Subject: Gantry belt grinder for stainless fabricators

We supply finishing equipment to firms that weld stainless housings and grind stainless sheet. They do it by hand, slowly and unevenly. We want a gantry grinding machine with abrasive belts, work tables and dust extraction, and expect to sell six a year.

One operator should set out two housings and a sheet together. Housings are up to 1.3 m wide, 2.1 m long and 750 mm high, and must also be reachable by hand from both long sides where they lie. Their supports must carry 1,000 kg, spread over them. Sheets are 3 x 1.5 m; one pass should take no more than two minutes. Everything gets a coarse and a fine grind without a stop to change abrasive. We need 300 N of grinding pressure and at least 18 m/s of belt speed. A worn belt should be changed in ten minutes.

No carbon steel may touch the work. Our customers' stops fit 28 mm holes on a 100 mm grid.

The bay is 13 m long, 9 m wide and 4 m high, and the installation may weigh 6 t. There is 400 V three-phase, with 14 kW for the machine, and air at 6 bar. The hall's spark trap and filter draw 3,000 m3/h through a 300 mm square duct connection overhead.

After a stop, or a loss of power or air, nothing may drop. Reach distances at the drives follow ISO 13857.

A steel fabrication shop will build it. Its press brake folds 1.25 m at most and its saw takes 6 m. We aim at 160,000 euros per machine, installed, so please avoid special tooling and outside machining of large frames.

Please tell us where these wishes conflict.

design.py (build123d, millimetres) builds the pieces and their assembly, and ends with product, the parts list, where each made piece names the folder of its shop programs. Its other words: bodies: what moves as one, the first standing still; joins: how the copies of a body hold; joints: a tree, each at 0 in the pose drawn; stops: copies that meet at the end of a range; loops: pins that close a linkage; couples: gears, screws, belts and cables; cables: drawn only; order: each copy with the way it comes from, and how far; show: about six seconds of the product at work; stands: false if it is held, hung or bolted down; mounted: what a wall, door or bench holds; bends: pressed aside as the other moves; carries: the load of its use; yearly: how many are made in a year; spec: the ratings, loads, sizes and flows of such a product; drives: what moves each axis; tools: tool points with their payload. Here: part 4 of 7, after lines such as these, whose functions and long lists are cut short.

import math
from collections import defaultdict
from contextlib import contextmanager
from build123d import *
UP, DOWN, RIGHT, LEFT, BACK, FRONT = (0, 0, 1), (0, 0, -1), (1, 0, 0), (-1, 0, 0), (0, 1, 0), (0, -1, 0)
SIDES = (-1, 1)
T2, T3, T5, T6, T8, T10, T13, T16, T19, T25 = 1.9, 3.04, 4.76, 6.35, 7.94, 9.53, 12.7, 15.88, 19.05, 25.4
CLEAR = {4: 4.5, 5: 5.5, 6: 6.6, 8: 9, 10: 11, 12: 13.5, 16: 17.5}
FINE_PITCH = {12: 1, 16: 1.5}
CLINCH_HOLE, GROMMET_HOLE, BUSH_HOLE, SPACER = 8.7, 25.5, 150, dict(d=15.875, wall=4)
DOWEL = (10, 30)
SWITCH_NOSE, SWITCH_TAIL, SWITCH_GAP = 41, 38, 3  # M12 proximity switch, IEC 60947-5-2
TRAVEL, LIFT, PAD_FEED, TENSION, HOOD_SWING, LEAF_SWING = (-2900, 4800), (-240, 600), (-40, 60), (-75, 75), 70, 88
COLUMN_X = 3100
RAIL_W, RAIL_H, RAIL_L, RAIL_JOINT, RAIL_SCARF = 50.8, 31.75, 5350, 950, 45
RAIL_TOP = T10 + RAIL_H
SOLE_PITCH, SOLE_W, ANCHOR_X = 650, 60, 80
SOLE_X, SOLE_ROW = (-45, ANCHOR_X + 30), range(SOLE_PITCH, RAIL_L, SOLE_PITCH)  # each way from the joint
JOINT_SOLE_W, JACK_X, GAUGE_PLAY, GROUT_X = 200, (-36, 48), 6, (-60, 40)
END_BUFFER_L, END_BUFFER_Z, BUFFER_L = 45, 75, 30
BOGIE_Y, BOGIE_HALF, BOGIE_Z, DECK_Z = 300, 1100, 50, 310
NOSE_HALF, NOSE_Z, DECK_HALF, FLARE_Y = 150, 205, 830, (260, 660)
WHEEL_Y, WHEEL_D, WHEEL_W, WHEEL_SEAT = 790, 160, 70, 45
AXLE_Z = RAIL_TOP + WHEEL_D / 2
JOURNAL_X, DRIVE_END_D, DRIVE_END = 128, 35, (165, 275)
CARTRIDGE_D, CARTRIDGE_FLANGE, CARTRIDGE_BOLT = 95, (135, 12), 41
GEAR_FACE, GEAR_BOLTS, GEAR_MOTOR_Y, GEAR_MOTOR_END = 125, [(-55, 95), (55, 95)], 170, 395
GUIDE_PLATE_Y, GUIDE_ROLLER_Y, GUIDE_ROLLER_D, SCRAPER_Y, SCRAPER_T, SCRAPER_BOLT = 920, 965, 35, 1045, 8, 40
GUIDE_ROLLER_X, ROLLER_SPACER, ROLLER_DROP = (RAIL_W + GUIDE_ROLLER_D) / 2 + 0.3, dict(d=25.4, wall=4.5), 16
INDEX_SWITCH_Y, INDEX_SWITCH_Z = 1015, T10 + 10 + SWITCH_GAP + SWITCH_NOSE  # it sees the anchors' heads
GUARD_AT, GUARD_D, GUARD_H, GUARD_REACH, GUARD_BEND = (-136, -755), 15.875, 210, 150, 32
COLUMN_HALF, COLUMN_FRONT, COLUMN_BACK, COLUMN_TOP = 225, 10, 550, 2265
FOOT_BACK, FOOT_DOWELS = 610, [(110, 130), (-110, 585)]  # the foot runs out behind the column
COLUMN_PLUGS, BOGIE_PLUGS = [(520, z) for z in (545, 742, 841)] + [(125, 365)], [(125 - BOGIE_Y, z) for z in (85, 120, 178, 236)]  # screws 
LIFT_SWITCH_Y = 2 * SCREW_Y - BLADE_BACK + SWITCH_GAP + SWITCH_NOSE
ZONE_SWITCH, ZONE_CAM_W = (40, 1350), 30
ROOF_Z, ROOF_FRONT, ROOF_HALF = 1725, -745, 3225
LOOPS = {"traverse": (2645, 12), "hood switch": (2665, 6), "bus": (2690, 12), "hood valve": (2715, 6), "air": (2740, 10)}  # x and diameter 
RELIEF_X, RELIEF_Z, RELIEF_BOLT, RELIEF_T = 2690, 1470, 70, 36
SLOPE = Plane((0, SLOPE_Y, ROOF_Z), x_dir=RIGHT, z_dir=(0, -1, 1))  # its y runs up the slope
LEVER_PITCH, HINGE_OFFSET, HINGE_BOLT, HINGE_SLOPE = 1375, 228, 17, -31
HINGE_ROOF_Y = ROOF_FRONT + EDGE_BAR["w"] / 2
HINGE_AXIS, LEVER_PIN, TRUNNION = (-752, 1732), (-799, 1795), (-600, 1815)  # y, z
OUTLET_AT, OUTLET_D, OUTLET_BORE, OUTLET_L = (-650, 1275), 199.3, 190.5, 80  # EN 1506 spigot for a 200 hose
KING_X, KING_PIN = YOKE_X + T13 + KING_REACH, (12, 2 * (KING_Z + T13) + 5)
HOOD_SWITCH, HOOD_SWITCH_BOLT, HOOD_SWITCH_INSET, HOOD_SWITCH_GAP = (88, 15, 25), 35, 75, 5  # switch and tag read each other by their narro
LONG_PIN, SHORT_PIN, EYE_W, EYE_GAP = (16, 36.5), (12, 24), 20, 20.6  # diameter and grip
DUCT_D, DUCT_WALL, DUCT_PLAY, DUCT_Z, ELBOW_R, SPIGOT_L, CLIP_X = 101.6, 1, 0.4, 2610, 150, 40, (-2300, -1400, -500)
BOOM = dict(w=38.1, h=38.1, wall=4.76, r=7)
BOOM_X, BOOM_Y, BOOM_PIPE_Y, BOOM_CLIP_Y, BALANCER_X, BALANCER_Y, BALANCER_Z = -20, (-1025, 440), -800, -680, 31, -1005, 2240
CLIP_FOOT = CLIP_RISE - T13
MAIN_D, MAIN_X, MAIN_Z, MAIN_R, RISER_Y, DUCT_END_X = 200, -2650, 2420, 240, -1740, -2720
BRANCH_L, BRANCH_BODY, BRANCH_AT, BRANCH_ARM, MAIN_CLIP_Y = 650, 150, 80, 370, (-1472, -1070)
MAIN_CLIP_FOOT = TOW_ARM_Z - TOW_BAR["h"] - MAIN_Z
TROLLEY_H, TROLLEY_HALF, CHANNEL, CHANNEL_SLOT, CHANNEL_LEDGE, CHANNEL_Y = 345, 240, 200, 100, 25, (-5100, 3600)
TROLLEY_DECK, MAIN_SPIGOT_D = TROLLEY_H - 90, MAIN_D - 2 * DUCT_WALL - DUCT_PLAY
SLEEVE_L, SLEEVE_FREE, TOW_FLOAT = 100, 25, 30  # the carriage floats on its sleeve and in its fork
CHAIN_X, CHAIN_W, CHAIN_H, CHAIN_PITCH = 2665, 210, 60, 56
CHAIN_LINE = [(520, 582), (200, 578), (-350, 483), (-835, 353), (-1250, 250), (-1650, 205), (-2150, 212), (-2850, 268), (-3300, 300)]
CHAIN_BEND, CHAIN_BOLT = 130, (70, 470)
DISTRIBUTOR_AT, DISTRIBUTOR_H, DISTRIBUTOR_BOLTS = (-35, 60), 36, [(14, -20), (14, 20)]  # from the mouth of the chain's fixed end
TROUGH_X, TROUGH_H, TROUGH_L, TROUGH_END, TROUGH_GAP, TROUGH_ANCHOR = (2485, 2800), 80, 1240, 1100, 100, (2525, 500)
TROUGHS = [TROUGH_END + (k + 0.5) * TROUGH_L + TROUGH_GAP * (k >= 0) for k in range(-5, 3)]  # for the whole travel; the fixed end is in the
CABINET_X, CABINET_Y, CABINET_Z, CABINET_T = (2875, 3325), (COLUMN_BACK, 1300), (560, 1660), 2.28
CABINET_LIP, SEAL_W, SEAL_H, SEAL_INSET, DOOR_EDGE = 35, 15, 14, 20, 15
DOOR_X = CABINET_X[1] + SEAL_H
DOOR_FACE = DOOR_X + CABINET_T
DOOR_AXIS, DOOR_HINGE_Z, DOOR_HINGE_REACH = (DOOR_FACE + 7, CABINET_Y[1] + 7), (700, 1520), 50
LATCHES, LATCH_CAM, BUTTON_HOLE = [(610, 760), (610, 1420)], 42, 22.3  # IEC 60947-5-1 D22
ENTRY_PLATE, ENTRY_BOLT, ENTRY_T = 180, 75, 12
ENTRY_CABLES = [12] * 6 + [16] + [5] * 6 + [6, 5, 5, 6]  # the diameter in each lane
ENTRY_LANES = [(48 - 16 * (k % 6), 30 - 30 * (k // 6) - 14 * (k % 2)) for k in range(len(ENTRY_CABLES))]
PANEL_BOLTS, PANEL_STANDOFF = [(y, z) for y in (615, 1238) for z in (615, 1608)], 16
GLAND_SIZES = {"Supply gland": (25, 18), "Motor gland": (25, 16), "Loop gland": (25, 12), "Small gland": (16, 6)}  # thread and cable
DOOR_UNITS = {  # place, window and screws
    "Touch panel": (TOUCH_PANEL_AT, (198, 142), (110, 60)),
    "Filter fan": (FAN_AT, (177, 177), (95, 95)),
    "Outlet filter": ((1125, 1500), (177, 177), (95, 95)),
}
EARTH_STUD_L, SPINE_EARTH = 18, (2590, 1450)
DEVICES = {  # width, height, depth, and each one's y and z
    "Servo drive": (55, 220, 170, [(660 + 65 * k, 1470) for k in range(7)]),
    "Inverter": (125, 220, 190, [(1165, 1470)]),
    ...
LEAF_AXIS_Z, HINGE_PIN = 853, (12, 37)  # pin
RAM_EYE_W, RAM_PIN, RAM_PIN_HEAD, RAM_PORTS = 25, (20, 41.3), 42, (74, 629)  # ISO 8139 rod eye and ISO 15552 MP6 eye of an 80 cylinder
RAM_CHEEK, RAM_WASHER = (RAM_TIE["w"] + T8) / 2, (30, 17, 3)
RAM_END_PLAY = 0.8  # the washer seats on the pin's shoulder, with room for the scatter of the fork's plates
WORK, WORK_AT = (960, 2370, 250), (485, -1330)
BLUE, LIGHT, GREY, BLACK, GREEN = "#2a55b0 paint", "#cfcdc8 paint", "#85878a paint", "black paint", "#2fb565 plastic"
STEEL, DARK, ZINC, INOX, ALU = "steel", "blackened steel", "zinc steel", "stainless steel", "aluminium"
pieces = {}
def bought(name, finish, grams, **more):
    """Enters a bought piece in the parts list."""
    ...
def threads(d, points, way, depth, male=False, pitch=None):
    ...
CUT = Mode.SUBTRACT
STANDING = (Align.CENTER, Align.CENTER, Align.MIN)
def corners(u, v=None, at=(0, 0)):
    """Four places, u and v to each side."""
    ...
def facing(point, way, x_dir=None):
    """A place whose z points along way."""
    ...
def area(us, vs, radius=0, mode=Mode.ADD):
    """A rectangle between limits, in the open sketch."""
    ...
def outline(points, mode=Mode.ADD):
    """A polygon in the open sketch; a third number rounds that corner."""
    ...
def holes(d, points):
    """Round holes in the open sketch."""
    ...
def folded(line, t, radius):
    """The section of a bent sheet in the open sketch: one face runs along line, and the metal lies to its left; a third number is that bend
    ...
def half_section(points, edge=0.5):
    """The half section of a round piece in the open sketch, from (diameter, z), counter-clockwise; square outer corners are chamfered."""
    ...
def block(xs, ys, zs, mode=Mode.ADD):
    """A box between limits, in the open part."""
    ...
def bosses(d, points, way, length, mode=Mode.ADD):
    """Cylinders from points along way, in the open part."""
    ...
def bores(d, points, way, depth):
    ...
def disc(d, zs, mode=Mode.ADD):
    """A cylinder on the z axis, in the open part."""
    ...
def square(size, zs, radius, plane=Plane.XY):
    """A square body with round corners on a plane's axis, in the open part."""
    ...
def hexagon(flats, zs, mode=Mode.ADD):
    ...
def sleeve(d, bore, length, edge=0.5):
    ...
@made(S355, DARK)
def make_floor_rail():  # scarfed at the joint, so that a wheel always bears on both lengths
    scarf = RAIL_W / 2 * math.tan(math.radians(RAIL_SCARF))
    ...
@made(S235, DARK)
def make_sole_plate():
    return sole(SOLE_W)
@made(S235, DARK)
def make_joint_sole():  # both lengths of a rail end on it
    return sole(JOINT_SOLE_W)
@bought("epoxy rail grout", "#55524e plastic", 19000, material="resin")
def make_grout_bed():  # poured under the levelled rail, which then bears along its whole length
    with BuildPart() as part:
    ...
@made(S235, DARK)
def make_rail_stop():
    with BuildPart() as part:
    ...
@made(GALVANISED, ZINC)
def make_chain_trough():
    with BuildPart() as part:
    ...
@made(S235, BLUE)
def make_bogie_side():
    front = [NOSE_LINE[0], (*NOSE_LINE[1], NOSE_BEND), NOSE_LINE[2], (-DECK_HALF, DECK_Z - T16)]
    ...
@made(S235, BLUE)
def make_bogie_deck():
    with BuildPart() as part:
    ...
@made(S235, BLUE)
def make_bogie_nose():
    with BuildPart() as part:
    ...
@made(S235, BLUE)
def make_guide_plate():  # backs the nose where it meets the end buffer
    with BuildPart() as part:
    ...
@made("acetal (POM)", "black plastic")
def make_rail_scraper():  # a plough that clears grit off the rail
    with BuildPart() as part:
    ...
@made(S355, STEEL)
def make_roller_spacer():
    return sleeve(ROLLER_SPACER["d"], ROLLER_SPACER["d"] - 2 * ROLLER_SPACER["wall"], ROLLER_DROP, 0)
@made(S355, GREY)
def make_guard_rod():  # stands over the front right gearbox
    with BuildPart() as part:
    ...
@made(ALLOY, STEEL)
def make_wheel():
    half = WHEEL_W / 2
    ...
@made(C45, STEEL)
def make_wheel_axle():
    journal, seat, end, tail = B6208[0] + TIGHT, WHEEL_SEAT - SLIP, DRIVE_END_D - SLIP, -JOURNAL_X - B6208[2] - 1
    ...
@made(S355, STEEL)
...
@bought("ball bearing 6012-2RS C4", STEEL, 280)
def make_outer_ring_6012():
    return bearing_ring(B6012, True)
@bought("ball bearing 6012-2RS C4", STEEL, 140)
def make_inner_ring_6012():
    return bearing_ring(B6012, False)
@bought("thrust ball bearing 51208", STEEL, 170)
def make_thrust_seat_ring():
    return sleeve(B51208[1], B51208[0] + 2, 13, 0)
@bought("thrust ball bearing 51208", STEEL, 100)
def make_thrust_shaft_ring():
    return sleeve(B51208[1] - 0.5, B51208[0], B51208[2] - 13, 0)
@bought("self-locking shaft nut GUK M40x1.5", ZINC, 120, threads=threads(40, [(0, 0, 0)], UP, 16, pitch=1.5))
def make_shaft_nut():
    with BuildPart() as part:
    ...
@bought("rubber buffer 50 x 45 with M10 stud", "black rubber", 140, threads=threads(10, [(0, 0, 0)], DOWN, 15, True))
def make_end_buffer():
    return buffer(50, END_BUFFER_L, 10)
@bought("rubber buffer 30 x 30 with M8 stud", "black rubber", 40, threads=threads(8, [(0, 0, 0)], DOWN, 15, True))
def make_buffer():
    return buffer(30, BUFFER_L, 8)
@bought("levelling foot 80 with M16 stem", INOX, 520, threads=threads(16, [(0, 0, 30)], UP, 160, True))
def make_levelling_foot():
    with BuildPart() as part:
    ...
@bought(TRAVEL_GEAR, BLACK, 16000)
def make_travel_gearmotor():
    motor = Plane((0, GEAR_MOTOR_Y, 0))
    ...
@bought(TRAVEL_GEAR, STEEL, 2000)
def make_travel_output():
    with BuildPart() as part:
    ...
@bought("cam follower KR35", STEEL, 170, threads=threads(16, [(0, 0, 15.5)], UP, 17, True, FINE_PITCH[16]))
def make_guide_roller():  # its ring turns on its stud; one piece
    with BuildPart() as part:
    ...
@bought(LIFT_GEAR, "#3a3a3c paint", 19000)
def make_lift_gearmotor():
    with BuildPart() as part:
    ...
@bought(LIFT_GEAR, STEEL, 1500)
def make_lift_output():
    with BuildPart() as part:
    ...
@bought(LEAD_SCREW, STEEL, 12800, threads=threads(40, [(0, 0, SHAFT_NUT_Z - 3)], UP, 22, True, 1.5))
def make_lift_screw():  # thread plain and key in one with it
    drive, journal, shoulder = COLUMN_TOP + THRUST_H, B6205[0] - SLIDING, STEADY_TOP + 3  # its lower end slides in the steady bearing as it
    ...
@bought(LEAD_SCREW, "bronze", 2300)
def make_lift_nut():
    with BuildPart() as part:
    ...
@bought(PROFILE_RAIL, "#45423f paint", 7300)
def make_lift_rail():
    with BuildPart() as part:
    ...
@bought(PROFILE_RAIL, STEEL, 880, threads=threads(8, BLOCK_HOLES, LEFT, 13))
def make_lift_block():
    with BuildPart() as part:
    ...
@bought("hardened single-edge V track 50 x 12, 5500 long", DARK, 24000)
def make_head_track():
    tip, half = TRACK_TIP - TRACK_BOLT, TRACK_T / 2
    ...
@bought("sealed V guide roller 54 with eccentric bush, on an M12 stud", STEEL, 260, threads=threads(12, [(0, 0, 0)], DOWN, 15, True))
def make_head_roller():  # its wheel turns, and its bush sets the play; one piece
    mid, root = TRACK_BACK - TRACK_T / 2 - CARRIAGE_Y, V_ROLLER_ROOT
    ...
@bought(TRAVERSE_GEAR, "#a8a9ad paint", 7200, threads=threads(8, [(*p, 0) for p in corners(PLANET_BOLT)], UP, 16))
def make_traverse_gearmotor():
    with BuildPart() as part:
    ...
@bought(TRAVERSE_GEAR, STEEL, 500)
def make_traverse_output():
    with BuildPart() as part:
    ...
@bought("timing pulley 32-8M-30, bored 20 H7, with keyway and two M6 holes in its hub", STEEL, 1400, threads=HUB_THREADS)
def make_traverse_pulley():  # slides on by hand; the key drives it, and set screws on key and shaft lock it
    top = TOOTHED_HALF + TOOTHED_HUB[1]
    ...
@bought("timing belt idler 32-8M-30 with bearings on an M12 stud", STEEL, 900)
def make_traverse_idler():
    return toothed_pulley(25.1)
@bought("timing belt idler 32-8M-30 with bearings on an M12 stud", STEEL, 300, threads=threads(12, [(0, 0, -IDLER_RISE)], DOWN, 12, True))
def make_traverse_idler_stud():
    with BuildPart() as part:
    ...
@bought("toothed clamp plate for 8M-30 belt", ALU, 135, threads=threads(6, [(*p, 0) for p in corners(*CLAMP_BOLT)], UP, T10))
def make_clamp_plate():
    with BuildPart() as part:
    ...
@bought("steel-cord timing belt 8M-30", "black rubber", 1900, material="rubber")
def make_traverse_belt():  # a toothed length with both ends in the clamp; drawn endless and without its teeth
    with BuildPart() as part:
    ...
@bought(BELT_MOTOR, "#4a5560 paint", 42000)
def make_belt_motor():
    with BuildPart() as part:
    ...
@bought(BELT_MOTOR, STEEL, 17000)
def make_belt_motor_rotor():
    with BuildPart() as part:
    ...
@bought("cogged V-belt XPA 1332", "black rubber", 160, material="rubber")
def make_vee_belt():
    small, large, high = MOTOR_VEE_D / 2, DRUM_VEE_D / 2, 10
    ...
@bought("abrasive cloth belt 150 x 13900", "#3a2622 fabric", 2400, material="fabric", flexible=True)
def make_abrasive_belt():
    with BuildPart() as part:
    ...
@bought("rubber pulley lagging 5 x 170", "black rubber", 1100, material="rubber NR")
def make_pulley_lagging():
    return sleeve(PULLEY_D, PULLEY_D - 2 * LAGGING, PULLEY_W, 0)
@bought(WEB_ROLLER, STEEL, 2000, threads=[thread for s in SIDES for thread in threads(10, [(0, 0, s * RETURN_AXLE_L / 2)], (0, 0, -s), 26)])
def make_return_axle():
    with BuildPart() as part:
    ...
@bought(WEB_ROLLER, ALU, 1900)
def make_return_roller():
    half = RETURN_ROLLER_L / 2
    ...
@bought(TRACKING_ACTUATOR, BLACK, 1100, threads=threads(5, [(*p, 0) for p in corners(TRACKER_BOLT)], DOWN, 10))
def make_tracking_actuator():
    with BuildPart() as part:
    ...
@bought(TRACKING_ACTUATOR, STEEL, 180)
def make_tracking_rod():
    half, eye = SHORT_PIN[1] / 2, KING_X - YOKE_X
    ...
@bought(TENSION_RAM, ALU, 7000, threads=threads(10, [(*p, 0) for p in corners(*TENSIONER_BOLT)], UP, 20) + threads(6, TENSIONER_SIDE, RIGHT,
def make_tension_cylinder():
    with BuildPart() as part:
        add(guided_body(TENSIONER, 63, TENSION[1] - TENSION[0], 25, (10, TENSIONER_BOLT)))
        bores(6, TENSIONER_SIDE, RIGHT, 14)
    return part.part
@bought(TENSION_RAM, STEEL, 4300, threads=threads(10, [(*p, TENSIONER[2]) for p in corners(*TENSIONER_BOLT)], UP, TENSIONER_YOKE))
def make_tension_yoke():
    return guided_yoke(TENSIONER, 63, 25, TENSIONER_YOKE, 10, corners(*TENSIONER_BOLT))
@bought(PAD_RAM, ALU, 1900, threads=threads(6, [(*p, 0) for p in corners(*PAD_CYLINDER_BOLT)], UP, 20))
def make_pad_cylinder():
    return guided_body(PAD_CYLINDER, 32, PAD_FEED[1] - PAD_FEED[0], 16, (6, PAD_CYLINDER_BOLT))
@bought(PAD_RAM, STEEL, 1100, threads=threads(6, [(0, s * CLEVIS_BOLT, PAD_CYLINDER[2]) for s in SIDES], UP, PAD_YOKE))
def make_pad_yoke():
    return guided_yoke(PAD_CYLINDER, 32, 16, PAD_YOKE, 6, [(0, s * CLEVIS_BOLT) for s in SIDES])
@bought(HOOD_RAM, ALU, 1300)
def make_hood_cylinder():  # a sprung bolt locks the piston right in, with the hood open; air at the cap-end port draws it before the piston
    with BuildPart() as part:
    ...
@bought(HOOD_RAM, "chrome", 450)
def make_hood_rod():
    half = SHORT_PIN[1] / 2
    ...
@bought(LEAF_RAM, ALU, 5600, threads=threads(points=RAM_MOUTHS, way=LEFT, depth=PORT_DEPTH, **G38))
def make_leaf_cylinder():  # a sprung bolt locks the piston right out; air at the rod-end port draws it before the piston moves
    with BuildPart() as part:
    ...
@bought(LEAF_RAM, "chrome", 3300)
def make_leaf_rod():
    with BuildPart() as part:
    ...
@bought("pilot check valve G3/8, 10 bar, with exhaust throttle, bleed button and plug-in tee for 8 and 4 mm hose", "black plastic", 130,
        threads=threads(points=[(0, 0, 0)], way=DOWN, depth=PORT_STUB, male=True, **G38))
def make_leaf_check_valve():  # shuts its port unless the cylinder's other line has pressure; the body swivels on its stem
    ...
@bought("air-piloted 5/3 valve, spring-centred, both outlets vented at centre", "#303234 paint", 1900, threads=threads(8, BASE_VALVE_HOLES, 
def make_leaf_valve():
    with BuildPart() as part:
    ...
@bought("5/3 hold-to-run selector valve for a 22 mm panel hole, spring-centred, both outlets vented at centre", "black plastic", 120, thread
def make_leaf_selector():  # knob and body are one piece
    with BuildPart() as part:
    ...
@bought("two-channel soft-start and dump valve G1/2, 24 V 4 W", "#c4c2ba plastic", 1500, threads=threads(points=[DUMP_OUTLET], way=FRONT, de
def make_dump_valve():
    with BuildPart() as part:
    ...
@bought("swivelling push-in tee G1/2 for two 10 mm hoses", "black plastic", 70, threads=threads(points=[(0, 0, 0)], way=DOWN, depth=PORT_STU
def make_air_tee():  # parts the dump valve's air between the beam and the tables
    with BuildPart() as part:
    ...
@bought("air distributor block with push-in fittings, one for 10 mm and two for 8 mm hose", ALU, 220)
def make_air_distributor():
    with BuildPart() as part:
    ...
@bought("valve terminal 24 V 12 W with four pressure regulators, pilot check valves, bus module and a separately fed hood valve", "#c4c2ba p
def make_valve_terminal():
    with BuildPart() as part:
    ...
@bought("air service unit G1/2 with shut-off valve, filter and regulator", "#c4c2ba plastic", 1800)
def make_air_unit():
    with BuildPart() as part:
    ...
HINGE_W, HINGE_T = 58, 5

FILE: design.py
@bought("die-cast hinge 60 x 60", BLACK, 70)
def make_fixed_hinge_leaf():
    y, z = HINGE_AXIS
    with BuildPart() as part:
        block((-HINGE_W / 2, HINGE_W / 2), (ROOF_FRONT + 1 - y, HINGE_ROOF_Y + 12 - y), (ROOF_Z - z, ROOF_Z + HINGE_T - z))
        for s in SIDES:
            bosses(13, [(s * 14.2, 0, 0)], (s, 0, 0), HINGE_W / 2 - 14.2)
            block((s * 14.2, s * HINGE_W / 2), (0, 10), (ROOF_Z + 1 - z, ROOF_Z + HINGE_T - z))
        bosses(6, [(-15, 0, 0)], RIGHT, 30)
        bores(CLEAR[6], [(s * HINGE_BOLT, HINGE_ROOF_Y - y, ROOF_Z - z) for s in SIDES], UP, HINGE_T)
    return part.part


@bought("die-cast hinge 60 x 60", BLACK, 70)
def make_moving_hinge_leaf():
    axis = SLOPE.to_local_coords(Vector(0, *HINGE_AXIS))
    with BuildPart() as part:
        block((-HINGE_W / 2, HINGE_W / 2), (HINGE_SLOPE - 10, -10), (0, HINGE_T))
        block((-14, 14), (-10, axis.Y), (1, HINGE_T))
        bosses(13, [(-14, axis.Y, axis.Z)], RIGHT, 28)
        bores(6.1, [(-14, axis.Y, axis.Z)], RIGHT, 28)
        bores(CLEAR[6], [(s * HINGE_BOLT, HINGE_SLOPE) for s in SIDES], UP, HINGE_T)
    return part.part


DOOR_HINGE = "die-cast corner hinge with a stop at 90 degrees"


@bought(DOOR_HINGE, BLACK, 110)
def make_wall_hinge_leaf():
    wall, half = CABINET_Y[1] - DOOR_AXIS[1], HINGE_W / 2
    with BuildPart() as part:
        block((-DOOR_HINGE_REACH - 10, -8), (wall, wall + HINGE_T), (-half, half))
        for s in SIDES:
            bosses(13, [(0, 0, s * 14.2)], (0, 0, s), half - 14.2)
            block((-8, 0), (wall + 1, wall + HINGE_T), (s * 14.2, s * half))
            block((0, 24), (wall + HINGE_T, 5), (s * 14.2, s * half))
        disc(6, (-15, 15))
        bores(CLEAR[6], [(-DOOR_HINGE_REACH, wall, s * HINGE_BOLT) for s in SIDES], BACK, HINGE_T)
    return part.part


@bought(DOOR_HINGE, BLACK, 100)
def make_door_hinge_leaf():
    face, half = DOOR_FACE - DOOR_AXIS[0], HINGE_W / 2
    with BuildPart() as part:
        block((face, face + HINGE_T), (-DOOR_HINGE_REACH - 10, -8), (-half, half))
        block((face + 1, face + HINGE_T), (-8, 0), (-14, 14))
        disc(13, (-14, 14))
        disc(6.1, (-14, 14), CUT)
        bores(CLEAR[6], [(face, -DOOR_HINGE_REACH, s * HINGE_BOLT) for s in SIDES], RIGHT, HINGE_T)
    return part.part


DOOR_LATCH = "sealed quarter-turn latch 22 mm for a square key"


@bought(DOOR_LATCH, "chrome", 50, threads=threads(22, [(0, 0, 0)], UP, 12, True, 1.5))
def make_latch_housing():
    with BuildPart() as part:
        with BuildSketch(Plane.XZ):
            half_section([(12.1, -16), (30, -16), (30, 0), (22, 0), (22, 12), (18.1, 12), (18.1, 2), (12.1, 2)], 0)
        revolve(axis=Axis.Z)
        block((-14, -10), (-10, -4), (-20, -14))  # the cam's two stops
        block((4, 10), (10, 14), (-20, -14))
    return part.part


@bought(DOOR_LATCH, ZINC, 45)
def make_latch_cam():
    grip = SEAL_H + CABINET_T
    with BuildPart() as part:
        with BuildSketch(Plane.XY.offset(-grip)):
            with Locations((0, (10 - LATCH_CAM) / 2)):
                SlotOverall(LATCH_CAM + 10, 20, rotation=90)
        extrude(amount=-4)
        disc(12, (-grip, 2.05))
        disc(18, (2.05, 4))
        square(8, (4, 11), 1)
    return part.part


@bought("self-adhesive EPDM foam strip 15 x 20", "black rubber", 130, material="foam")
def make_door_seal():  # drawn as the shut door squeezes it, by 30%
    (y0, y1), (z0, z1) = CABINET_Y, CABINET_Z
    with BuildPart() as part:
        with BuildSketch(Plane.YZ):
            for inset, mode in ((SEAL_INSET - SEAL_W / 2, Mode.ADD), (SEAL_INSET + SEAL_W / 2, CUT)):
                area((y0 + inset, y1 - inset), (z0 + inset, z1 - inset), mode=mode)
        extrude(amount=-SEAL_H)
    return part.part


def pipe(d, start, way, length, wall=DUCT_WALL):
    """A length of duct, added to the open part."""
    with BuildSketch(Plane(start, z_dir=way)) as section:
        Circle(d / 2)
        Circle(d / 2 - wall, mode=CUT)
    extrude(section.sketch, length)


def spigot(d, start, way):
    """A fitting's stop bead and push-in end, EN 1506, with room for the duct sealant."""
    pipe(d + 8, start, -Vector(way), 10, 4 + 2 * DUCT_WALL)
    pipe(d - 2 * DUCT_WALL - DUCT_PLAY, start, way, SPIGOT_L)


def elbow(d, radius):
    """A pressed quarter bend about z, from +x to +y."""
    with BuildPart() as part:
        with BuildSketch(Plane.XZ):
            with Locations((radius, 0)):
                Circle(d / 2)
                Circle(d / 2 - DUCT_WALL, mode=CUT)
        revolve(axis=Axis.Z, revolution_arc=90)
        spigot(d, (radius, 0, 0), FRONT)
        spigot(d, (0, radius, 0), LEFT)
    return part.part


@bought("pressed duct bend 100, 90 degrees", ZINC, 600)
def make_duct_bend():
    return elbow(DUCT_D, ELBOW_R)


@bought("pressed duct bend 200, 90 degrees", ZINC, 2200)
def make_main_bend():
    return elbow(MAIN_D, MAIN_R)


BRANCH_WAY = Vector(0, 1, -1).normalized()
BRANCH_END = Vector(0, BRANCH_AT, 0) + BRANCH_WAY * BRANCH_ARM


@bought("duct bend 200, 45 degrees, with 100 branch and hose spigots", ZINC, 3200)
def make_duct_branch():  # the head's line stays 100 wide until it meets the drive end's air
    arm, bead = MAIN_D - 10, BRANCH_END - BRANCH_WAY * OUTLET_L
    with BuildPart() as part:
        bosses(MAIN_D, [(0, 0, 0)], BACK, BRANCH_BODY)
        bosses(arm, [(0, BRANCH_AT, 0)], BRANCH_WAY, BRANCH_ARM)
        bosses(DUCT_D, [(0, BRANCH_AT, 0)], BACK, BRANCH_L - BRANCH_AT)
        bosses(MAIN_D + 12, [bead], BRANCH_WAY, 14)
        bosses(OUTLET_D, [bead], BRANCH_WAY, OUTLET_L)
        bores(MAIN_D - 2 * DUCT_WALL, [(0, 0, 0)], BACK, BRANCH_BODY - DUCT_WALL)
        bores(arm - 2 * DUCT_WALL, [(0, BRANCH_AT, 0)], BRANCH_WAY, BRANCH_ARM)
        bores(DUCT_D - 2 * DUCT_WALL, [(0, BRANCH_AT, 0)], BACK, BRANCH_L - BRANCH_AT)
        bores(OUTLET_D - 2 * DUCT_WALL, [bead + BRANCH_WAY * 7], BRANCH_WAY, OUTLET_L)
    return part.part


def pipe_clip(d, foot=0):
    """One half of a pipe clip round x: the one with the stud, or the strap with its two screws."""
    with BuildPart() as part:
        bosses(d + 8, [(-12, 0, 0)], RIGHT, 24)
        block((-12, 12), (-d / 2 - 24, d / 2 + 24), (-4, 0))
        if foot:
            disc(16, (-foot, 0))
            disc(8, (-foot - 10, -foot))
        else:
            bosses(11, [(0, s * (d / 2 + 14), -4) for s in SIDES], DOWN, 5)
        bores(d, [(-12, 0, 0)], RIGHT, 24)
        block((-12, 12), (-d, d), (0, d), CUT)
    return part.part


@bought("pipe clip 100 with M8 stud", ZINC, 140, threads=threads(8, [(0, 0, -CLIP_FOOT)], DOWN, 10, True))
def make_pipe_clip():
    return pipe_clip(DUCT_D, CLIP_FOOT)


@bought("pipe clip 100 with M8 stud", ZINC, 100)
def make_pipe_strap():
    return pipe_clip(DUCT_D)


@bought("pipe clip 200 with M8 stud", ZINC, 200)
def make_main_strap():
    return pipe_clip(MAIN_D)


@bought("pipe clip 200 with M8 stud", ZINC, 280, threads=threads(8, [(0, 0, -MAIN_CLIP_FOOT)], DOWN, 10, True))
def make_main_clip():
    return pipe_clip(MAIN_D, MAIN_CLIP_FOOT)


@bought("pipe clip 100 with long M8 stud", ZINC, 200, threads=threads(8, [(0, 0, -MAIN_CLIP_FOOT)], DOWN, 10, True))
def make_branch_clip():
    return pipe_clip(DUCT_D, MAIN_CLIP_FOOT)


@bought("pipe clip 100 with long M8 stud", ZINC, 100)
def make_branch_strap():
    return pipe_clip(DUCT_D)


def hose_clip(d):  # drawn with the end of the hose under it
    with BuildPart() as part:
        disc(d + 8, (-25, 0))
        bosses(10, [(d / 2 + 6, -12, -12)], BACK, 24)
        disc(d, (-25, 0), CUT)
    return part.part


@bought("hose clip 90 to 110", ZINC, 70)
def make_hose_clip():
    return hose_clip(DUCT_D)


@bought("hose clip 90 to 110", ZINC, 70)
def make_bend_hose_clip():
    return hose_clip(DUCT_D - 2 * DUCT_WALL - DUCT_PLAY)


@bought("hose clip 200 to 220", ZINC, 130)
def make_large_hose_clip():
    return hose_clip(OUTLET_D)


@bought("flexible duct connector 200 with two band clips", ZINC, 500, material="fabric", flexible=True)
def make_duct_sleeve():  # drawn as its bands squeeze it on the spigots
    with BuildPart() as part:
        disc(MAIN_D, (0, SLEEVE_L))
        bosses(MAIN_D + 12, [(0, 0, z) for z in (12, SLEEVE_L - 26)], UP, 14)
        disc(MAIN_SPIGOT_D - 0.2, (0, SLEEVE_L), CUT)
    return part.part


@bought("suction carriage for a slotted channel, outlet 200", INOX, 14000)
def make_suction_carriage():
    neck, half, wide, finger = (SPIGOT_L + SLEEVE_FREE, 125), TROLLEY_HALF - 20, CHANNEL / 2 + CHANNEL_LEDGE + 25, BOOM["w"] / 2 + 2
    with BuildPart() as part:
        disc(MAIN_SPIGOT_D, neck)
        with BuildSketch(Plane.YZ):
            outline([(-140, 120), (140, 120), (half, 220), (half, TROLLEY_H), (-half, TROLLEY_H), (-half, 220)])
        extrude(amount=110, both=True)
        block((-wide, wide), (-TROLLEY_HALF, TROLLEY_HALF), (TROLLEY_DECK, TROLLEY_H - 10))
        for s in SIDES:  # the towing fork
            block((-200, -110), (s * finger, s * (finger + 10)), (TROLLEY_DECK - 3 * TOW_FLOAT, TROLLEY_DECK))
        with BuildSketch(Plane.YZ):
            outline([(-139, 122), (139, 122), (half - 2, 222), (half - 2, TROLLEY_H - 2), (2 - half, TROLLEY_H - 2), (2 - half, 222)])
        extrude(amount=108, both=True, mode=CUT)
        mouth = CHANNEL_SLOT / 2 + 10  # the rest of its top runs close under the channel
        block((-mouth, mouth), (2 - half, half - 2), (TROLLEY_H - 3, TROLLEY_H), CUT)
        disc(MAIN_SPIGOT_D - 2 * DUCT_WALL, neck, CUT)
    return part.part


@bought("suction carriage for a slotted channel, outlet 200", BLUE, 8000)
def make_suction_frame():  # its four rollers run on the channel's ledges; one piece
    inside, thick, foot = CHANNEL / 2 + CHANNEL_LEDGE + 3, 22, TROLLEY_H - 10
    with BuildPart() as part:
        with BuildSketch(Plane.YZ.offset(inside)):
            area((-TROLLEY_HALF, TROLLEY_HALF), (foot, foot + 150))
            area((30 - TROLLEY_HALF, TROLLEY_HALF - 30), (foot, foot + 120), mode=CUT)
        extrude(amount=thick)
        with BuildSketch(Plane.XZ.offset(TROLLEY_HALF), Plane.XZ.offset(-TROLLEY_HALF - 12)):  # a hoop under each end
            folded([(inside, foot + 150), (inside, foot - inside), (0, foot - inside)], thick, inside - 38)
        extrude(amount=12)
        bosses(50, [(CHANNEL / 2 + 4, s * (TROLLEY_HALF - 15), TROLLEY_H + 41) for s in SIDES], RIGHT, CHANNEL_LEDGE)
        mirror(about=Plane.YZ)
    return part.part


@bought("slotted extraction channel 200 x 200 with rubber lips", "black rubber", 3000, material="rubber")
def make_channel_lip():  # parted along its whole length
    with BuildPart() as part:
        with BuildSketch(Plane.XZ):
            folded([(20, 70), (CHANNEL_SLOT / 2 - 2, 2), (CHANNEL_SLOT / 2 + 20, 2)], 3, 3)
        extrude(amount=CHANNEL_Y[0] - CHANNEL_Y[1])
    return part.part


@bought("slotted extraction channel 200 x 200 with rubber lips", ZINC, 76000)
def make_slotted_channel():
    with BuildPart() as part:
        with BuildSketch(Plane.XZ):
            area((-CHANNEL / 2, CHANNEL / 2), (0, CHANNEL), 10)
            area((-CHANNEL / 2 - CHANNEL_LEDGE, CHANNEL / 2 + CHANNEL_LEDGE), (11, 15))
            area((2 - CHANNEL / 2, CHANNEL / 2 - 2), (2, CHANNEL - 2), 8, CUT)
            area((-CHANNEL_SLOT / 2, CHANNEL_SLOT / 2), (0, 2), mode=CUT)
        extrude(amount=CHANNEL_Y[0] - CHANNEL_Y[1])
    return part.part


BOOM_Z = DUCT_Z + CLIP_FOOT + BOOM["h"] / 2


@bought("spring balancer 3 kg on a hanger rod", "#c9c6bd paint", 1300)
def make_hose_balancer():
    drop = BOOM_Z - BALANCER_Z
    with BuildPart() as part:
        block((0, 4), (-12, 12), (-28, 12))
        block((0, BALANCER_X + 6), (-12, 12), (-32, -28))
        bosses(5, [(BALANCER_X, 0, -30)], DOWN, drop - 30)
        bosses(115, [(BALANCER_X, -25, -drop)], BACK, 50)
        bosses(40, [(BALANCER_X, -32, -drop)], BACK, 64)
        bosses(22, [(BALANCER_X, 0, -drop)], DOWN, 85)
        bosses(22, [(BALANCER_X, 0, -drop)], RIGHT, 72)
        bores(CLEAR[8], [(0, 0, 0)], RIGHT, 4)
    return part.part


CHAIN = "energy chain 60 x 210, harnessed with supply cable and air hose"


def chain_run(path):
    """Links and cross bars along a path in the yz plane."""
    count = round(path.length / CHAIN_PITCH)
    joints = [path.position_at(k / count) for k in range(count + 1)]
    links = [Location((a + b) / 2, math.degrees(math.atan2((b - a).Y, (b - a).X))) for a, b in zip(joints, joints[1:])]
    across = [Vector(UP).cross(path.tangent_at(k / count)) * (CHAIN_H / 2) for k in range(count + 1)]
    with BuildPart() as part:
        with BuildSketch(Plane.YZ.offset(-CHAIN_W / 2), Plane.YZ.offset(CHAIN_W / 2 - 14)):
            outline([tuple(p + s * n)[:2] for s in SIDES for p, n in list(zip(joints, across))[::s]])
        extrude(amount=14)
        with BuildSketch(Plane.YZ):
            with Locations(*[link * Pos(0, s * (CHAIN_H / 2 - 5)) for link in links for s in SIDES]):
                Rectangle(24, 6)
        extrude(amount=CHAIN_W / 2 - 7, both=True)
    return part.part


CHAIN_END = TROUGH_END - CHAIN_LINE[-1][0]
DISTRIBUTOR_SEAT = Pos(0, CHAIN_END, T10 - T2) * Pos(*DISTRIBUTOR_AT)
DISTRIBUTOR_HOLES = [(DISTRIBUTOR_SEAT * Pos(*p)).position for p in DISTRIBUTOR_BOLTS]  # in the chain's steel end plate


@bought(CHAIN, "#242220 plastic", 24000, threads=threads(6, DISTRIBUTOR_HOLES, DOWN, T10))
def make_chain_lower_run():
    with BuildPart() as part:
        add(chain_run(Edge.make_line((0, CHAIN_H / 2), (CHAIN_END, CHAIN_H / 2))))
        block((-CHAIN_W / 2, CHAIN_W / 2), (CHAIN_END, CHAIN_END + 100), (0, T10 - T2))
        block((-CHAIN_W / 2, CHAIN_W / 2), (CHAIN_END + 22, CHAIN_END + 100), (-T2, 0))
        bores(CLEAR[16], [(s * CHAIN_BOLT[0], CHAIN_END + 60, -T2) for s in SIDES], UP, T10)
        bores(6, DISTRIBUTOR_HOLES, DOWN, T10)
    return part.part


CHAIN_SEAT = CHAIN_LINE[0][1] - CHAIN_H / 2 - 2


@bought(CHAIN, "#242220 plastic", 20000)
def make_chain_upper_run():
    y, z = CHAIN_LINE[-1]
    bend = [(y - CHAIN_BEND * math.sin(a), z - CHAIN_BEND * (1 - math.cos(a))) for a in map(math.radians, (40, 80, 125))]
    with BuildPart() as part:
        add(chain_run(Edge.make_spline([Vector(*p) for p in [(CHAIN_BOLT[1] - 50, CHAIN_LINE[0][1]), *CHAIN_LINE[1:], *bend]])))
        block((-CHAIN_W / 2, CHAIN_W / 2), (CHAIN_BOLT[1] - 60, CHAIN_LINE[0][0]), (CHAIN_SEAT, CHAIN_SEAT + 10))
        bores(CLEAR[8], [(s * CHAIN_BOLT[0], CHAIN_BOLT[1], CHAIN_SEAT) for s in SIDES], UP, 10)
    return part.part


# ---------------------------------------------------------------- bought electrics

def device(name, ways):
    """A unit for the mounting panel, with its flange and a row of terminals along each end of its face."""
    wide, high, deep, _ = DEVICES[name]
    with BuildPart() as part:
        block((0, 3), (-wide / 2, wide / 2), (-high / 2 - 16, high / 2 + 16))
        block((3, deep), (-wide / 2, wide / 2), (-high / 2, high / 2))
        with BuildSketch(Plane.YZ.offset(deep)):
            with GridLocations(wide / ways, high - 24, ways, 2):
                Rectangle(wide / ways - 5, 14)
        extrude(amount=10)
        bores(CLEAR[5], [(0, 0, s * (high / 2 + 9)) for s in SIDES], RIGHT, 3)
    return part.part


@bought("servo drive 400 V 3 A, 9 A peak, with brake output and safe torque off", "#404448 plastic", 2000)
def make_servo_drive():
    return device("Servo drive", 2)


@bought("inverter 400 V 18 A with brake chopper and safe torque off", "#404448 plastic", 4500)
def make_inverter():
    return device("Inverter", 4)


@bought("PLC 24 V 20 W with fieldbus and 32 inputs and outputs", "#60666c plastic", 900)
def make_controller():
    return device("Controller", 8)


@bought("safety controller 24 V 6 W, two channels, with delayed outputs", "#e8c020 plastic", 600)
def make_safety_controller():
    return device("Safety controller", 8)


@bought("power supply 400 V to 24 V 20 A", ALU, 1200)
def make_power_supply():
    return device("Power supply", 3)


@bought("brake resistor 56 ohm", ALU, 1500)
def make_brake_resistor():
    return device("Brake resistor", 2)


@bought("isolator switch, three poles, 63 A, with door shaft", "#d8d8d4 plastic", 500)
def make_isolator():
    reach = DOOR_X - CABINET_X[0] - PANEL_STANDOFF - T5 - 15
    with BuildPart() as part:
        add(device("Isolator", 3))
        block((3, reach), (-3, 3), (-3, 3))
    return part.part


@bought("lockable door handle for an isolator, 22 mm", "#c8201c plastic", 110, threads=threads(22, [(0, 0, 0)], DOWN, 30, True, 1.5))
def make_isolator_handle():  # its knob turns the shaft; one piece
    with BuildPart() as part:
        disc(22, (-30, 0))
        square(66, (0, 12), 6)
        block((-30, 30), (-7, 7), (12, 34))
        block((-3.2, 3.2), (-3.2, 3.2), (-30, -10), CUT)
        with Locations((0, 0, -30)):  # a funnel finds the shaft as the door swings shut
            Cone(8, 4, 12, align=STANDING, mode=CUT)
    return part.part


@bought("safety radio receiver 24 V 5 W for a hand pendant with stop button", "#e8c020 plastic", 400)
def make_pendant_receiver():
    return device("Pendant receiver", 3)


@bought("radio pendant with stop button, enabling grip, own battery and a magnet in its back", "#e8c020 plastic", 600)
def make_radio_pendant():  # parked on the cabinet
    with BuildPart() as part:
        with BuildSketch(Plane.XZ):
            RectangleRounded(80, 220, 15)
        extrude(amount=-42)
        bosses(34, [(0, 42, 80)], BACK, 20)
        bosses(18, [(s * 18, 42, z) for s in SIDES for z in range(-85, 41, 25)], BACK, 3)
    return part.part


def door_filter(deep):
    """A louvred filter unit for a 177 window."""
    with BuildPart() as part:
        block((-deep, 0), (-88, 88), (-88, 88))
        block((0, 6), (-102, 102), (-102, 102))
        bores(165, [(0, 0, 0)], LEFT, deep)
        for z in range(-70, 71, 14):
            block((0, 6), (-80, 80), (z - 3, z + 3), CUT)
        bores(CLEAR[4], [(0, *p) for p in corners(*DOOR_UNITS["Filter fan"][2])], RIGHT, 6)
    return part.part


@bought("filter fan 24 V 20 W, 150 m3/h", "#cfcdc8 plastic", 1100)
def make_filter_fan():  # drawn without its impeller and mat
    return door_filter(90)


@bought("outlet filter 204 x 204", "#cfcdc8 plastic", 400)
def make_outlet_filter():  # drawn without its mat
    return door_filter(24)


@bought("earth weld stud M6 with nut, toothed washer and ring lug", ZINC, 10, material="steel")
def make_earth_stud():
    with BuildPart() as part:
        disc(6, (0, EARTH_STUD_L))
        disc(12, (0, 5))
        hexagon(10, (5, 11))
    return part.part


@bought("earth screw M6 with nut, toothed washer and ring lug", ZINC, 11, threads=threads(6, [(0, 0, 0)], DOWN, 8, True))
def make_earth_screw():
    with BuildPart() as part:
        add(make_earth_stud())
        disc(6, (-8, 0))
    return part.part


@bought("strain relief clamp for five cables", "black plastic", 130)
def make_cable_clamp():  # its two halves are one piece
    with BuildPart() as part:
        block((-RELIEF_BOLT - 12, RELIEF_BOLT + 12), (0, RELIEF_T), (-15, 15))
        for x, d in LOOPS.values():
            bores(d, [(x - RELIEF_X, RELIEF_T / 2, -15)], UP, 30)
        bores(CLEAR[6], [(s * RELIEF_BOLT, 0, 0) for s in SIDES], BACK, RELIEF_T)
    return part.part


@bought("row of circuit breakers: 40 A main, 6 A for the power supply, three of 6 A for 24 V", "#d8d8d4 plastic", 1100)
def make_breaker_row():
    return device("Breaker row", 9)


@bought("row of three-pole circuit breakers on a 63 A busbar: seven of 6 A, one of 25 A", "#d8d8d4 plastic", 2600)
def make_branch_breakers():
    return device("Branch breakers", 8)


@bought("line filter 400 V 50 A", ALU, 1600)
def make_line_filter():
    return device("Line filter", 4)


@bought("contactor 50 A with 24 V coil", "#60666c plastic", 600)
def make_contactor():
    return device("Contactor", 3)


@bought("terminal row with earth terminals", "#9a9c98 plastic", 700)
def make_terminal_row():
    return device("Terminal row", 15)


@bought("emergency stop button 22 mm, two contacts", "#c8201c plastic", 90, threads=threads(22, [(0, 0, 0)], DOWN, 45, True, 1.5))
def make_stop_button():
    with BuildPart() as part:
        with BuildSketch(Plane.XZ):
            half_section([(0, -45), (22, -45), (22, 0), (30, 0), (30, 18), (40, 18), (40, 27), (28, 32), (0, 32)])
        revolve(axis=Axis.Z)
    return part.part


@bought("ring nut M22x1.5 for a push button", "black plastic", 4, threads=threads(22, [(0, 0, 0)], UP, 8, pitch=1.5))
def make_ring_nut():
    return sleeve(30, 22, 8)


@bought("touch panel 7 inch 24 V 10 W", "#303234 plastic", 900)
def make_touch_panel():
    with BuildPart() as part:
        block((-40, 0), (-98, 98), (-70, 70))
        block((0, 6), (-118, 118), (-80, 80))
        block((5, 6), (-78, 78), (-46, 46), CUT)
        bores(CLEAR[4], [(0, *p) for p in corners(*DOOR_UNITS["Touch panel"][2])], RIGHT, 6)
    return part.part


def switch_bar():
    """The case that a hood switch and its tag share."""
    with BuildPart() as part:
        Box(*HOOD_SWITCH)
        bores(CLEAR[4], [(s * HOOD_SWITCH_BOLT, HOOD_SWITCH[1] / 2, 0) for s in SIDES], FRONT, HOOD_SWITCH[1])
    return part.part


@bought("coded tag for a safety switch", "black plastic", 45)
def make_switch_actuator():
    return switch_bar()


@bought("coded safety switch 24 V, two channels, range 10 mm", "black plastic", 80)
def make_hood_switch():
    return switch_bar()


@bought("lock nut M12x1", "chrome", 4, threads=threads(12, [(0, 0, 0)], UP, 4, pitch=FINE_PITCH[12]))
def make_switch_nut():
    return nut(12, 17, 4)


@bought("inductive limit switch M12x1 24 V, range 6 mm on all metals", "chrome", 30, threads=threads(12, [(0, 0, -30)], UP, 65, True, FINE_PITCH[12]))
def make_limit_switch():
    with BuildPart() as part:
        disc(12, (-30, 35))
        disc(9, (-SWITCH_TAIL, SWITCH_NOSE))
    return part.part


@bought("split cable entry plate IP65, with a gripping insert for each cable", "black plastic", 450)
def make_entry_plate():
    with BuildPart() as part:
        with BuildSketch(Plane.XZ):
            RectangleRounded(ENTRY_PLATE, ENTRY_PLATE, 8)
            holes(CLEAR[6], corners(ENTRY_BOLT))
            for d, p in zip(ENTRY_CABLES, ENTRY_LANES):
                holes(d, [p])
        extrude(amount=-ENTRY_T)
    return part.part


GLAND_THREAD = {d: threads(d, [(0, 0, 0)], DOWN, 10, True, 1.5) for d in (16, 25)}


def gland(name):
    """An EN 62444 cable gland, tightened on its cable"""
    thread, cable = GLAND_SIZES[name]
    with BuildPart() as part:
        disc(thread, (-10, 28))
        fillet(part.edges().sort_by(Axis.Z)[-1], 2)
        hexagon(thread + 5, (0, 5))
        hexagon(thread + 5, (10, 22))
        disc(cable, (-10, 28), CUT)
    return part.part


@bought("cable gland M25 IP68, grips 13 to 18", "chrome", 55, threads=GLAND_THREAD[25])
def make_supply_gland():
    return gland("Supply gland")


@bought("EMC cable gland M25 IP68, grips 13 to 18", "chrome", 55, threads=GLAND_THREAD[25])
def make_motor_gland():
    return gland("Motor gland")


@bought("EMC cable gland M25 IP68, grips 9 to 14", "chrome", 55, threads=GLAND_THREAD[25])
def make_loop_gland():
    return gland("Loop gland")


@bought("cable gland M16 IP68, grips 4.5 to 10", "chrome", 30, threads=GLAND_THREAD[16])
def make_small_gland():
    return gland("Small gland")


@bought("lock nut M25x1.5 for a cable gland", "chrome", 12, threads=threads(25, [(0, 0, 0)], UP, 5, pitch=1.5))
def make_gland_nut():
    return nut(25, 30, 5)


@bought("lock nut M16x1.5 for a cable gland", "chrome", 6, threads=threads(16, [(0, 0, 0)], UP, 5, pitch=1.5))
def make_small_gland_nut():
    return nut(16, 22, 5)


@bought("push-in cable grommet 25", "black rubber", 10, material="rubber")
def make_grommet():
    with BuildPart() as part:
        with BuildSketch(Plane.XZ):
            half_section([(20, -6), (GROMMET_HOLE, -6), (GROMMET_HOLE, 0), (33, 0), (33, 4), (26, 14), (20, 14)])
        revolve(axis=Axis.Z)
    return part.part

@bought("customer's welded stainless housing", "#b9b08e paint", 60000, prop=True)
def make_workpiece():
    wide, long, high = WORK
    flank = [(wide / 2 - 20, 0), (wide / 2 - 20, 45), (wide / 2 - 45, 60), (wide / 2 - 45, high - 80), (wide / 2, high - 55), (wide / 2, high)]
    with BuildPart() as part:
        with BuildSketch(Plane.XZ):
            outline(flank + [(-x, z) for x, z in flank[::-1]])
        extrude(amount=-long)
        block((48 - wide / 2, wide / 2 - 48), (3, long - 3), (0, high - 3), CUT)
    return part.part


# ---------------------------------------------------------------- putting it together

places, bodies, joins, order = defaultdict(list), defaultdict(list, floor=[]), [], []
joints, couples, loops, stops, drives, mounted = [], [], [], [], [], []
benches = [order]


def entered(piece, body, place):
    places[piece].append(place)
    name = f"{piece}-{len(places[piece])}"
    bodies[body].append(name)
    return name


def step(names, come, travel):
    benches[-1].append({"put": names, "from": list(come), "travel": travel})


def put(piece, body, place, come=UP, travel=120, **held):
    """Places one copy as the next step of assembly; held names its joins, such as weld=[...]."""
    name = entered(piece, body, place)
    step([name], come, travel)
    joins.extend([name, other, kind] for kind, others in held.items() for other in others)
    return name


def by_way_of(*path):
    """The last step goes in by these moves, listed from its place outward."""
    benches[-1][-1] = {"put": benches[-1][-1]["put"], "path": path}


def put_all(piece, body, spots, come=UP, travel=120):
    names = [entered(piece, body, place) for place in spots]
    step(names, come, travel)
    return names


def put_unit(parts, come, travel=150):
    """Places the parts of one bought unit, each as (piece, body, place)."""
    names = [entered(*part) for part in parts]
    step(names, come, travel)
    return names


def put_belt(piece, body, place):
    name = entered(piece, body, place)
    benches[-1].append({"put": [name], "in_place": "threaded"})
    return name


def way_of(frame, way=UP):
    return (frame * Pos(*way)).position - frame.position


def point_of(frame, point):
    return (frame * Pos(*point)).position

def screw(piece, body, frame, points, out=UP, travel=None):
    """Screws or nuts that bear at points of a frame, and face out. Screws and studs in tapped holes are set with thread locker."""
    kind, size = piece.rsplit(" ", 1)
    pieces[piece] = {"bought": f"{SCREW_STANDARDS[kind]} {size}", "finish": ZINC}
    return put_all(piece, body, [frame * facing(p, out) for p in points], way_of(frame, out), travel or int(size.partition("x")[2] or 15) + 5)


def anchor(spots, piece="Floor anchor"):
    mounted.extend(put_all(piece, "floor", spots))


@contextmanager
def aside(name, come, travel=800):
    """What is put meanwhile is built on the bench, and then goes in as one."""
    benches.append([])
    yield
    steps = benches.pop()
    benches[-1].append({"group": name, "steps": steps})
    step(["@" + name], come, travel)


def joint(name, kind, on, at, axis, moves=None, **more):
    joints.append({"name": name, "type": kind, "on": on, "moves": moves or name, "at": list(at), "axis": list(axis), **more})


def bearing(size, place, come, outer, inner):
    """A ball bearing; outer and inner are each the ring's body, then the copy that it is pressed in or on."""
    rings = put_unit([(f"Outer ring {size}", outer[0], place), (f"Inner ring {size}", inner[0], place)], come)
    joins.extend([name, seat, "press"] for name, held in zip(rings, (outer, inner)) for seat in held[1:])
    return rings


def pinned(kind, body, at, out, mouth=UP):
    """A headed pin through at, with its clip, whose mouth points that way."""
    d, grip = {"Short": SHORT_PIN, "Long": LONG_PIN, "Hinge": HINGE_PIN, "Ram": RAM_PIN, "King": KING_PIN}[kind]
    clip, t = ("Small clip", 1.1) if d == 12 else ("Large clip", 1.3)
    frame = facing(at, out, mouth) * Pos(0, 0, grip / 2)
    put(f"{kind} pin", body, frame, out, grip + 15)
    if kind == "Ram":
        grip += RAM_END_PLAY + RAM_WASHER[2]
        put("Ram washer", body, frame * Pos(0, 0, -grip), -Vector(out), 20)
    put(clip, body, frame * Pos(0, 0, -grip - 0.22 - t), -Vector(mouth), 40)


def fit_gland(piece, body, at, out, wall):
    """A cable gland in a wall, with its lock nut."""
    put(piece, body, facing(at, out), out, 40)
    put("Small gland nut" if piece == "Small gland" else "Gland nut", body, facing(at, out) * facing((0, 0, -wall), DOWN), -Vector(out), 20)


def fit_button(piece, body, at, out, wall):
    """A 22 mm panel unit in a wall, with its ring nut."""
    put(piece, body, facing(at, out), out)
    put("Ring nut", body, facing(at, out) * facing((0, 0, -wall), DOWN), -Vector(out), 60)


def middles(row, count):
    """The middle of each run of so many places in a row."""
    return [(row[k] + row[k + count - 1]) / 2 for k in range(0, len(row), count)]


def sensor(body, at, way, front, back=None):
    """A proximity switch that looks along way; its gap is set by its thread and locked by a nut so far ahead of at, and by one behind."""
    frame = facing(at, way)
    put("Limit switch", body, frame, way, 80)
    put("Switch nut", body, frame * Pos(0, 0, front), way, 50)
    if back is not None:
        put("Switch nut", body, frame * facing((0, 0, back), DOWN), -Vector(way), 55)


HAND = {-1: "left", 1: "right"}
ALONG_Y, UPRIGHT = Rot(0, 0, 90), Rot(0, -90, 0)  # for sections drawn along x


def turned(s):
    return Rot(0, 0, 90 - 90 * s)


def flipped(s):
    return Rot(0, 90 - 90 * s, 0)


def lay_rails():
    rails = {}
    for s in SIDES:
        rails[s], middle = [], Pos(s * COLUMN_X, RAIL_JOINT)
        spots = [middle * turned(-s)]
        shared = put("Joint sole", "floor", spots[0])
        mounted.append(shared)
        for end in SIDES:
            row = [middle * Pos(0, end * y) * turned(-s) for y in SOLE_ROW]
            soles = put_all("Sole plate", "floor", row)
            mounted.extend(soles)
            spots += row
            rails[s].append(put("Floor rail", "floor", middle * Pos(0, 0, T10 + RAIL_H / 2) * turned(end) * ALONG_Y, weld=soles + [shared]))
        screw("Set screw M8x12", "floor", Location(), [(place * Pos(x, 0, 12)).position for place in spots for x in JACK_X])
        anchor([place * Pos(ANCHOR_X, 0, T10) for place in spots])
        bed = entered("Grout bed", "floor", spots[0])
        order.append({"put": [bed], "in_place": "poured"})
        joins.extend([bed, rail, "glue"] for rail in rails[s])
        for end, reach, rail in zip(SIDES, TRAVEL, rails[s]):
            face = Pos(s * COLUMN_X, BOGIE_Y + reach + end * (BOGIE_HALF + END_BUFFER_L))
            put("Rail stop", "floor", face * Pos(0, 0, RAIL_TOP) * turned(-end), weld=[rail])
            put("End buffer", "floor", face * facing((0, 0, END_BUFFER_Z), (0, -end, 0)), (0, -end, 0))
    for y in TROUGHS:
        mounted.append(put("Chain trough", "floor", Pos(0, y)))
        anchor([Pos(TROUGH_ANCHOR[0], y + s * TROUGH_ANCHOR[1], T2) for s in SIDES], "Trough anchor")
    return rails


def build_wheel(s, end, rail):
    body, inward = f"{HAND[s]} {'front' if end < 0 else 'rear'} wheel", Vector(-s, 0, 0)
    hub = facing((s * COLUMN_X, BOGIE_Y + end * WHEEL_Y, AXLE_Z), inward, (0, -s, 0))
    wheel = put("Wheel", body, hub, DOWN)
    with aside(f"{body} axle", -inward):
        axle = put("Wheel axle", body, hub)
        put("Wheel key", body, hub, way_of(hub, RIGHT))
    put("Wheel spacer", body, hub * Pos(0, 0, WHEEL_W / 2), inward)
    for k in SIDES:
        side = hub * flipped(k)
        bearing(6208, side * Pos(0, 0, JOURNAL_X), way_of(side), ("gantry",), (body, axle))  # pressed on by its inner ring; the cartridge slides over it
        put("Bearing cartridge", "gantry", side * Pos(0, 0, NOSE_HALF), way_of(side), 180)
        screw("Cap screw M8x20", "gantry", side * Pos(0, 0, NOSE_HALF + CARTRIDGE_FLANGE[1]), corners(CARTRIDGE_BOLT))
    put("Drive key", body, hub * Pos(0, 0, sum(DRIVE_END) / 2), way_of(hub, RIGHT))
    seat = hub * Pos(0, 0, NOSE_HALF)
    put_unit([("Travel gearmotor", "gantry", seat), ("Travel output", body, seat)], inward)
    screw("Cap screw M10x140", "gantry", seat * Pos(0, 0, GEAR_FACE), GEAR_BOLTS)
    joint(body, "hinge", "gantry", hub.position, RIGHT)
    couples.append({"follows": body, "drive": "travel", "ratio": -360 / (math.pi * WHEEL_D), "between": [wheel, rail], "friction": True})


def index_switch(s):
    return Vector(s * (COLUMN_X - ANCHOR_X), BOGIE_Y - INDEX_SWITCH_Y, INDEX_SWITCH_Z)


def zone_switch(s):
    return Vector(s * COLUMN_X + ZONE_SWITCH[0], LIFT_SWITCH_Y + T5, ZONE_SWITCH[1])


def build_bogie(s, rails):
    middle = Pos(s * COLUMN_X, BOGIE_Y)
    with aside(f"{HAND[s]} bogie", UP):
        deck = put("Bogie deck", "gantry", middle * Pos(0, 0, DECK_Z - T16))
        sides = [put("Bogie side", "gantry", middle * turned(k), DOWN, weld=[deck]) for k in SIDES]
        for end in SIDES:
            plate = put("Guide plate", "gantry", middle * turned(end) * Pos(0, 0, BOGIE_Z), DOWN, weld=sides)
            put("Bogie nose", "gantry", middle * turned(-end), (0, end, 0), weld=sides + [plate])
        if s > 0:
            put("Guard rod", "gantry", middle * Pos(*GUARD_AT, DECK_Z), weld=[deck])
        for x, y in FOOT_DOWELS:
            put("Dowel", "gantry", Pos(s * COLUMN_X + x, y, DECK_Z - DOWEL[1] / 2), press=[deck])
        for k in SIDES:
            screw("Button screw M6x10", "gantry", middle * turned(k), [(COLUMN_HALF, *p) for p in BOGIE_PLUGS], RIGHT)
        for end, rail in zip(SIDES, rails):
            under = middle * turned(end) * Pos(0, 0, BOGIE_Z)
            put("Rail scraper", "gantry", under * Pos(0, SCRAPER_Y, -SCRAPER_T), DOWN)
            bolts = [(k * SCRAPER_BOLT, SCRAPER_Y, -SCRAPER_T - WIDE_WASHER[2]) for k in SIDES]
            put_all("Wide washer", "gantry", [under * Pos(*p) for p in bolts], DOWN)
            screw("Cap screw M6x20", "gantry", under, bolts, DOWN)
            if s > 0:  # the right bogie is guided and the left one floats
                for piece in ("Roller spacer", "Guide roller"):
                    put_all(piece, "gantry", [under * Pos(k * GUIDE_ROLLER_X, GUIDE_ROLLER_Y, -ROLLER_DROP) for k in SIDES], DOWN)
            if end < 0:
                sensor("gantry", index_switch(s), DOWN, INDEX_SWITCH_Z - BOGIE_Z)
            build_wheel(s, end, rail)
